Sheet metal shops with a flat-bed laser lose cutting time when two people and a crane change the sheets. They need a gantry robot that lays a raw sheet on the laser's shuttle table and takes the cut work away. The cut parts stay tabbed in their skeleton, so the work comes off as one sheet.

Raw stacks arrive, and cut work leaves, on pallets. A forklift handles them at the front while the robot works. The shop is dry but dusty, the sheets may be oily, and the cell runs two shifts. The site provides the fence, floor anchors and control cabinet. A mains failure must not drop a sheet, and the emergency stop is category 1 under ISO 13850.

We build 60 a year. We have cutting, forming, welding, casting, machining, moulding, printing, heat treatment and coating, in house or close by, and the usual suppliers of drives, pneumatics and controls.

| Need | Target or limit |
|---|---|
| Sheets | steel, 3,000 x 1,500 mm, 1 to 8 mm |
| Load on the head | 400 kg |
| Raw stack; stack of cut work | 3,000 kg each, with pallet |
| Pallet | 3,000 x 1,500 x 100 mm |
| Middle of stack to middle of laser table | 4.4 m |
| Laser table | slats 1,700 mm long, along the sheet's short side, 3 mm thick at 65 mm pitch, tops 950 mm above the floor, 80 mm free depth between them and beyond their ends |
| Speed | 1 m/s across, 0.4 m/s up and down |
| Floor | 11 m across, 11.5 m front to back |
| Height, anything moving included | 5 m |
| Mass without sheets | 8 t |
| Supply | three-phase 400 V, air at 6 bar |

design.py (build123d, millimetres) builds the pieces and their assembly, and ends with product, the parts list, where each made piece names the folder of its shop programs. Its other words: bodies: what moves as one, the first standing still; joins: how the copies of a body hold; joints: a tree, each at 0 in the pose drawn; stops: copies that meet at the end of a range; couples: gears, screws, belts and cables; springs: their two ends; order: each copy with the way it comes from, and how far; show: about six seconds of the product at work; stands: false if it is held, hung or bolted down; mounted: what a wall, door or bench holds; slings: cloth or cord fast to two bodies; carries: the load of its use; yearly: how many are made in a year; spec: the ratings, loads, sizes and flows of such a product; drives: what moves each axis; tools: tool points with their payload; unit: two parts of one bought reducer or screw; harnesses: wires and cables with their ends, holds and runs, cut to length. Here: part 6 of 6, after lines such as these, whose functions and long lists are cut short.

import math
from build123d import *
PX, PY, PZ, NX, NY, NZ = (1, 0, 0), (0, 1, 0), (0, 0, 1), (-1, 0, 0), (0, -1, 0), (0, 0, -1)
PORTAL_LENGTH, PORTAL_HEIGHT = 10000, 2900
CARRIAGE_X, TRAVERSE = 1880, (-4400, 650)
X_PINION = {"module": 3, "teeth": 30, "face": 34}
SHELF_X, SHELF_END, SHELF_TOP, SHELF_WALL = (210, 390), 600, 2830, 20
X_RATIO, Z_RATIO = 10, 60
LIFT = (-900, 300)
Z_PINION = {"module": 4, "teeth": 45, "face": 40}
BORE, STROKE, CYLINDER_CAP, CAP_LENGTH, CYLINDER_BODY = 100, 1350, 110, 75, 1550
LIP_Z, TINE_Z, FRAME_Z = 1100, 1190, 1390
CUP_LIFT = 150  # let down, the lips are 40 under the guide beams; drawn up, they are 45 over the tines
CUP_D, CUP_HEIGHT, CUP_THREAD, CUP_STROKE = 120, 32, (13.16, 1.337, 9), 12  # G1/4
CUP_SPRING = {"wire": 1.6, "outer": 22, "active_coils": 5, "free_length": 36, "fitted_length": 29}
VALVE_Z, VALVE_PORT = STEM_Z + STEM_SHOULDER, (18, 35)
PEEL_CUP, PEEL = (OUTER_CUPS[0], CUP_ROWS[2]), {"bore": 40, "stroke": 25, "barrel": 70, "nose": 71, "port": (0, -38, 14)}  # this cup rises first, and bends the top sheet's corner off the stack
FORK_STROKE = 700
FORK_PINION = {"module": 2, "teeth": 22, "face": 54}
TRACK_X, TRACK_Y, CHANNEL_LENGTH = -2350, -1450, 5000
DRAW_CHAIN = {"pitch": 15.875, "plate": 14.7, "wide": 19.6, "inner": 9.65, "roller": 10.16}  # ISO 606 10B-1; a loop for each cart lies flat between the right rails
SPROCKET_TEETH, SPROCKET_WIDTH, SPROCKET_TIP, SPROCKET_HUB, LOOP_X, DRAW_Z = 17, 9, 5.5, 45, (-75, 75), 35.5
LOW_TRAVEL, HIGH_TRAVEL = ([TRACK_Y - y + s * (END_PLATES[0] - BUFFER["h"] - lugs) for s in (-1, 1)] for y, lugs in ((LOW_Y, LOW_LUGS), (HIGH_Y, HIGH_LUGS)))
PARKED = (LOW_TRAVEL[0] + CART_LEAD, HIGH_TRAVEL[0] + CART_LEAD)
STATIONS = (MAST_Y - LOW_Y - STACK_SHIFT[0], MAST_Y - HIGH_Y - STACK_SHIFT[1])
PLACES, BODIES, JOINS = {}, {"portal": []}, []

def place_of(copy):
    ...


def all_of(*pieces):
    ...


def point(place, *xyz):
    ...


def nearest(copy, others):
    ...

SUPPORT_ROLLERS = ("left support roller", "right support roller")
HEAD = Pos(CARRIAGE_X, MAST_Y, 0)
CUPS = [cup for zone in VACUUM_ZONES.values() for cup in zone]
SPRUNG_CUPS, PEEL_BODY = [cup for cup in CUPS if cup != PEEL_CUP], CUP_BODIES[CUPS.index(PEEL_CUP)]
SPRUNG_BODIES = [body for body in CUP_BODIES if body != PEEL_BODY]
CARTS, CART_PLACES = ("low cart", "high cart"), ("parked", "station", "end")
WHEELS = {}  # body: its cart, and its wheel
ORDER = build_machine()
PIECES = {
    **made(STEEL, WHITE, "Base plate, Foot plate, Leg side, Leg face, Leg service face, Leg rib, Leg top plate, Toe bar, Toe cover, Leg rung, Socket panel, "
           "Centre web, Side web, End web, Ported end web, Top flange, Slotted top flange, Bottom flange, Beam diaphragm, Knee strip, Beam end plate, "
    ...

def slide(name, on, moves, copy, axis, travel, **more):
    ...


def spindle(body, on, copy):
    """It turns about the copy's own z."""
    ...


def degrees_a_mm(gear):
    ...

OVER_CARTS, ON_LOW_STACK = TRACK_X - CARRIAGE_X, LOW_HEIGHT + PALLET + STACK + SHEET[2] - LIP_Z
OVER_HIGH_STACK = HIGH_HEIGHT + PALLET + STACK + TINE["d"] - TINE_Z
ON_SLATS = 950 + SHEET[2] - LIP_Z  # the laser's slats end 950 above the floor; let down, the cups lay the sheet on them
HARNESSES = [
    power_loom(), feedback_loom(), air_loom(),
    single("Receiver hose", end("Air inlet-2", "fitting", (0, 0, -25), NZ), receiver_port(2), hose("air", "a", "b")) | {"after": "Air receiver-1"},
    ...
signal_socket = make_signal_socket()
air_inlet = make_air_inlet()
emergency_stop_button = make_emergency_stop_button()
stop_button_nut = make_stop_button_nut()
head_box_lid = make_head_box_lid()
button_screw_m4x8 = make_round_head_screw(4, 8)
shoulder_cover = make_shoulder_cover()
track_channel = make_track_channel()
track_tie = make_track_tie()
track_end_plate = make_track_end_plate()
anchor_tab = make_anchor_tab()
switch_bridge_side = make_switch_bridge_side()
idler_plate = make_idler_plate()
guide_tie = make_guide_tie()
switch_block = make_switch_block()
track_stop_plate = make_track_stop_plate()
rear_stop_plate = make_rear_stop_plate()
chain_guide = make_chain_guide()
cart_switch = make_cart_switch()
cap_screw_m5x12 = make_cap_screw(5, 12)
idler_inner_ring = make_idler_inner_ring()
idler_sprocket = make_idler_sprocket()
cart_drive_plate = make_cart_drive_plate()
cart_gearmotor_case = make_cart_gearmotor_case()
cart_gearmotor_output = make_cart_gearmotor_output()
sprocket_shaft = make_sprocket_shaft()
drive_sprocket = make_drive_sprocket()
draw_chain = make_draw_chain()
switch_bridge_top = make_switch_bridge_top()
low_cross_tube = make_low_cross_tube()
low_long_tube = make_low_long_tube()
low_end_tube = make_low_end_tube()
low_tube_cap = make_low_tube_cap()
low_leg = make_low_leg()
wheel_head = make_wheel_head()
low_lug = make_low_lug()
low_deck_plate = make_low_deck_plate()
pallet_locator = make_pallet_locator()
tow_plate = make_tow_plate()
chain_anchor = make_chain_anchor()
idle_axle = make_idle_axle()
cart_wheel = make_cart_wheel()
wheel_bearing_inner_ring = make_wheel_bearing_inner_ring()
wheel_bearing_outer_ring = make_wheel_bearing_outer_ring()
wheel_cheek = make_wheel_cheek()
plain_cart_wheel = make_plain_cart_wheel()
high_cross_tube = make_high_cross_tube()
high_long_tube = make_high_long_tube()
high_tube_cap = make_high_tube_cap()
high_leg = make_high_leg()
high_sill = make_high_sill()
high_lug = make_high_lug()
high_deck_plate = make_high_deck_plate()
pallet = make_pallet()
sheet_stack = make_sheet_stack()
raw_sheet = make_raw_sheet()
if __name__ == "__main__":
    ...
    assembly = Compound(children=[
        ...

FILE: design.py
        *[place * signal_socket for place in PLACES["Signal socket"]],  # Signal socket
        *[place * air_inlet for place in PLACES["Air inlet"]],  # Air inlet
        *[place * emergency_stop_button for place in PLACES["Emergency stop button"]],  # Emergency stop button
        *[place * stop_button_nut for place in PLACES["Stop button nut"]],  # Stop button nut
        *[place * head_box_lid for place in PLACES["Head box lid"]],  # Head box lid
        *[place * button_screw_m4x8 for place in PLACES["Button screw M4x8"]],  # Button screw M4x8
        *[place * shoulder_cover for place in PLACES["Shoulder cover"]],  # Shoulder cover
        *[place * track_channel for place in PLACES["Track channel"]],  # Track channel
        *[place * track_tie for place in PLACES["Track tie"]],  # Track tie
        *[place * track_end_plate for place in PLACES["Track end plate"]],  # Track end plate
        *[place * anchor_tab for place in PLACES["Anchor tab"]],  # Anchor tab
        *[place * switch_bridge_side for place in PLACES["Switch bridge side"]],  # Switch bridge side
        *[place * idler_plate for place in PLACES["Idler plate"]],  # Idler plate
        *[place * guide_tie for place in PLACES["Guide tie"]],  # Guide tie
        *[place * switch_block for place in PLACES["Switch block"]],  # Switch block
        *[place * track_stop_plate for place in PLACES["Track stop plate"]],  # Track stop plate
        *[place * rear_stop_plate for place in PLACES["Rear stop plate"]],  # Rear stop plate
        *[place * chain_guide for place in PLACES["Chain guide"]],  # Chain guide
        *[place * cart_switch for place in PLACES["Cart switch"]],  # Cart switch
        *[place * cap_screw_m5x12 for place in PLACES["Cap screw M5x12"]],  # Cap screw M5x12
        *[place * idler_inner_ring for place in PLACES["Idler inner ring"]],  # Idler inner ring
        *[place * idler_sprocket for place in PLACES["Idler sprocket"]],  # Idler sprocket
        *[place * cart_drive_plate for place in PLACES["Cart drive plate"]],  # Cart drive plate
        *[place * cart_gearmotor_case for place in PLACES["Cart gearmotor case"]],  # Cart gearmotor case
        *[place * cart_gearmotor_output for place in PLACES["Cart gearmotor output"]],  # Cart gearmotor output
        *[place * sprocket_shaft for place in PLACES["Sprocket shaft"]],  # Sprocket shaft
        *[place * drive_sprocket for place in PLACES["Drive sprocket"]],  # Drive sprocket
        *[place * draw_chain for place in PLACES["Draw chain"]],  # Draw chain
        *[place * switch_bridge_top for place in PLACES["Switch bridge top"]],  # Switch bridge top
        *[place * low_cross_tube for place in PLACES["Low cross tube"]],  # Low cross tube
        *[place * low_long_tube for place in PLACES["Low long tube"]],  # Low long tube
        *[place * low_end_tube for place in PLACES["Low end tube"]],  # Low end tube
        *[place * low_tube_cap for place in PLACES["Low tube cap"]],  # Low tube cap
        *[place * low_leg for place in PLACES["Low leg"]],  # Low leg
        *[place * wheel_head for place in PLACES["Wheel head"]],  # Wheel head
        *[place * low_lug for place in PLACES["Low lug"]],  # Low lug
        *[place * low_deck_plate for place in PLACES["Low deck plate"]],  # Low deck plate
        *[place * pallet_locator for place in PLACES["Pallet locator"]],  # Pallet locator
        *[place * tow_plate for place in PLACES["Tow plate"]],  # Tow plate
        *[place * chain_anchor for place in PLACES["Chain anchor"]],  # Chain anchor
        *[place * idle_axle for place in PLACES["Idle axle"]],  # Idle axle
        *[place * cart_wheel for place in PLACES["Cart wheel"]],  # Cart wheel
        *[place * wheel_bearing_inner_ring for place in PLACES["Wheel bearing inner ring"]],  # Wheel bearing inner ring
        *[place * wheel_bearing_outer_ring for place in PLACES["Wheel bearing outer ring"]],  # Wheel bearing outer ring
        *[place * wheel_cheek for place in PLACES["Wheel cheek"]],  # Wheel cheek
        *[place * plain_cart_wheel for place in PLACES["Plain cart wheel"]],  # Plain cart wheel
        *[place * high_cross_tube for place in PLACES["High cross tube"]],  # High cross tube
        *[place * high_long_tube for place in PLACES["High long tube"]],  # High long tube
        *[place * high_tube_cap for place in PLACES["High tube cap"]],  # High tube cap
        *[place * high_leg for place in PLACES["High leg"]],  # High leg
        *[place * high_sill for place in PLACES["High sill"]],  # High sill
        *[place * high_lug for place in PLACES["High lug"]],  # High lug
        *[place * high_deck_plate for place in PLACES["High deck plate"]],  # High deck plate
        *[place * pallet for place in PLACES["Pallet"]],  # Pallet
        *[place * sheet_stack for place in PLACES["Sheet stack"]],  # Sheet stack
        *[place * raw_sheet for place in PLACES["Raw sheet"]],  # Raw sheet
    ])

product = {
    "name": "Gantry robot for loading and unloading sheet metal",
    "yearly": 60,
    "pieces": PIECES,
    "bodies": BODIES,
    "joins": JOINS,
    "joints": [  # each range is given by itself; the controller keeps the head above a cart that stands under it
        slide("traverse", "portal", "carriage", "Traverse block-1", PX, TRAVERSE),
        slide("lift", "carriage", "mast", "Lift block-1", PZ, LIFT),
        slide("cup lift", "mast", "cup frame", "Cup cylinder body-1", PZ, (0, CUP_LIFT)),
        slide("right fork", "mast", "right fork", "Fork block-1", NX, (0, FORK_STROKE), after={"cup lift": CUP_LIFT}),
        slide("left fork", "mast", "left fork", "Fork block-5", PX, (0, FORK_STROKE), after={"cup lift": CUP_LIFT}),
        *[slide(cup, "cup frame", cup, copy, PZ, (0, CUP_STROKE)) for cup, copy in zip(SPRUNG_BODIES, all_of("Cup guide"))],
        slide(PEEL_BODY, "cup frame", PEEL_BODY, "Peel cylinder body-1", PZ, (0, PEEL["stroke"])),
        slide("low cart", "portal", "low cart", "Cart wheel-1", PY, LOW_TRAVEL, lifts_off=True),
        slide("high cart", "portal", "high cart", "Cart wheel-3", PY, HIGH_TRAVEL, lifts_off=True),
        spindle("traverse pinion", "carriage", "Traverse pinion-1"), spindle("traverse rotor", "carriage", "Traverse servo rotor-1"),
        spindle("lift pinion", "carriage", "Lift pinion-1"), spindle("lift rotor", "carriage", "Lift servo rotor-1"),
        *[spindle(body, "carriage", ring) for body, ring in zip(SUPPORT_ROLLERS, all_of("Support roller ring"))],
        spindle("fork shaft", "mast", "Front pinion shaft-1"),
        *[spindle(body, cart, wheel) for body, (cart, wheel) in WHEELS.items()],
        *[spindle(f"{cart} {wheel}", "portal", f"{piece}-{k + 1}") for k, cart in enumerate(CARTS) for wheel, piece in (("sprocket", "Drive sprocket"), ("idler", "Idler sprocket"))],
    ],
    "stops": [{"joint": joint, "at": value, "between": list(pair)} for joint, values, pairs in (
        ("traverse", TRAVERSE, (("Strike plate-1", "Traverse buffer-1"), ("Strike plate-2", "Traverse buffer-2"))),
        ("lift", LIFT, (("Mast stop-1", "End buffer-1"), ("Lug post-1", "End buffer-3"))),
        ("cup lift", (0, CUP_LIFT), [("Cup cylinder rod-1", "Cup cylinder body-1")] * 2),
        (PEEL_BODY, (0, PEEL["stroke"]), [("Peel cylinder rod-1", "Peel cylinder body-1")] * 2),
        ("right fork", (0, FORK_STROKE), (("Fork rack-1", "Fork buffer-1"), ("Fork rack-1", "Fork buffer-5"))),
        ("left fork", (0, FORK_STROKE), (("Fork rack-4", "Fork buffer-6"), ("Fork rack-4", "Fork buffer-2"))),
        *[(cup, (0, CUP_STROKE), ((BODIES[cup][1], copy), (BODIES[cup][0], copy))) for cup, copy in zip(SPRUNG_BODIES, all_of("Cup guide"))],
        ("low cart", LOW_TRAVEL, (("Low lug-1", "End buffer-5"), ("Low lug-2", "End buffer-6"))),
        ("high cart", HIGH_TRAVEL, (("High lug-1", "End buffer-7"), ("High lug-2", "End buffer-8")))) for value, pair in zip(values, pairs)],
    "couples": [
        {"follows": "traverse pinion", "drive": "traverse", "ratio": degrees_a_mm(X_PINION), "between": ["Traverse pinion-1", "Traverse rack-1"]},
        {"follows": "traverse rotor", "drive": "traverse pinion", "ratio": X_RATIO, "between": ["Traverse reducer input-1", "Traverse reducer output-1"], "unit": True},
        {"follows": "lift pinion", "drive": "lift", "ratio": degrees_a_mm(Z_PINION), "between": ["Lift pinion-1", "Lift rack-1"]},
        {"follows": "lift rotor", "drive": "lift pinion", "ratio": Z_RATIO, "between": ["Lift reducer input-1", "Lift reducer output-1"], "unit": True},
        {"follows": "fork shaft", "drive": "right fork", "ratio": -degrees_a_mm(FORK_PINION), "between": ["Rear pinion shaft-1", "Fork rack-2"]},
        {"follows": "left fork", "drive": "fork shaft", "ratio": -1 / degrees_a_mm(FORK_PINION), "between": ["Fork rack-3", "Rear pinion shaft-1"]},
        *[{"follows": body, "drive": "traverse", "friction": True, "between": [ring, "Roller track-1"]} for body, ring in zip(SUPPORT_ROLLERS, all_of("Support roller ring"))],
        *[{"follows": body, "drive": cart, "friction": True, "between": [wheel, nearest(wheel, all_of("Track channel"))]} for body, (cart, wheel) in WHEELS.items()],
        *[{"follows": cart + " sprocket", "drive": cart, "ratio": (1, -1)[k] * 360 / (SPROCKET_TEETH * DRAW_CHAIN["pitch"]),
           "between": [f"Drive sprocket-{k + 1}", f"Chain anchor-{k + 1}"], "belt": f"Draw chain-{k + 1}"} for k, cart in enumerate(CARTS)],
        *[{"follows": cart + " idler", "drive": cart + " sprocket", "between": [f"Idler sprocket-{k + 1}", f"Drive sprocket-{k + 1}"], "belt": f"Draw chain-{k + 1}"} for k, cart in enumerate(CARTS)],
    ],
    "drives": [
        {"joint": "traverse", "by": ["Traverse servo stator-1", "Traverse servo rotor-1"], "rated": 4000, "peak": 9700, "speed": 1000, "brake": True},
        {"joint": "lift", "by": ["Lift servo stator-1", "Lift servo rotor-1"], "rated": 17800, "peak": 30000, "speed": 400, "brake": True},  # the motor's rating; the reducer bears 20000
        {"joint": "cup lift", "by": ["Cup cylinder body-1", "Cup cylinder rod-1"], "rated": 6000, "peak": 6700, "speed": 100},  # four cylinders together, 1680 N each
        {"joint": PEEL_BODY, "by": ["Peel cylinder body-1", "Peel cylinder rod-1"], "rated": 550, "peak": 600, "speed": 100},
        {"joint": "right fork", "by": ["Fork gearmotor case-1", "Fork gearmotor output-1"], "rated": 5700, "peak": 10000, "speed": 200, "brake": True},
        {"joint": "low cart", "by": ["Cart gearmotor case-1", "Cart gearmotor output-1"], "rated": 2000, "peak": 3200, "speed": 200, "brake": True},
        {"joint": "high cart", "by": ["Cart gearmotor case-2", "Cart gearmotor output-2"], "rated": 2000, "peak": 3200, "speed": 200, "brake": True},
    ],
    "tools": [{"on": "Runner tie-1", "at": point(HEAD, 0, 0, LIP_Z), "payload_kg": 400}],  # the middle of the cups' lips
    "springs": [{"copy": copy, "from": [cup, point(place_of(copy))], "to": ["cup frame", point(place_of(copy), 0, 0, CUP_SPRING["fitted_length"])]}
                for cup, copy in zip(SPRUNG_BODIES, all_of("Cup spring"))],
    "slings": [["Traverse energy chain-1", "portal", "carriage"], ["Lift energy chain-1", "carriage", "mast"]],
    "harnesses": HARNESSES,
    "order": ORDER,
    "show": [
        {"move": {"lift": 150, "cup lift": CUP_LIFT}, "seconds": 0.3},
        {"move": {"right fork": FORK_STROKE}, "seconds": 0.4},
        {"move": {"traverse": OVER_CARTS, "high cart": STATIONS[1]}, "seconds": 0.8},
        {"move": {"lift": OVER_HIGH_STACK}, "seconds": 0.2},
        {"move": {"right fork": 0}, "seconds": 0.4},
        {"move": {"lift": 150}, "seconds": 0.2},
        {"move": {"low cart": STATIONS[0], "high cart": PARKED[1], "cup lift": 0}, "seconds": 0.8},
        {"move": {"lift": ON_LOW_STACK}, "seconds": 0.4},
        {"move": {PEEL_BODY: PEEL["stroke"]}, "seconds": 0.2},
        {"move": {"cup lift": CUP_LIFT, PEEL_BODY: 0}, "seconds": 0.3},
        {"move": {"right fork": FORK_STROKE}, "seconds": 0.4},
        {"move": {"lift": 0}, "seconds": 0.4},
        {"move": {"traverse": 0}, "seconds": 0.8},
        {"move": {"lift": ON_SLATS}, "seconds": 0.2},
        {"move": {"right fork": 0}, "seconds": 0.4},
        {"move": {"cup lift": 0}, "seconds": 0.3},
    ],
    "carries": [{"on": all_of("Low deck plate"), "newtons": 29400}, {"on": all_of("High deck plate"), "newtons": 29400}, {"on": all_of("Tine"), "newtons": 3920}],
    "stands": False,
    "mounted": all_of("Base plate", "Track channel", "Anchor tab"),  # the channels lie on grout; the site's floor anchors aren't drawn
    "spec": {"grams": 6400000,
             "size": [PORTAL_LENGTH, 2 * CHANNEL_LENGTH, SHELF_TOP + CYLINDER_BODY + 10], "volts": 400, "watts": 9600,
             "flows": [{"of": "air", "bar": 0.6, "in": point(HEAD, *CUPS[-1], LIP_Z + CUP_HEIGHT / 2), "out": point(HEAD, *CUPS[-1], VALVE_Z + VALVE_PORT[1]), "bore": 5}]},
}
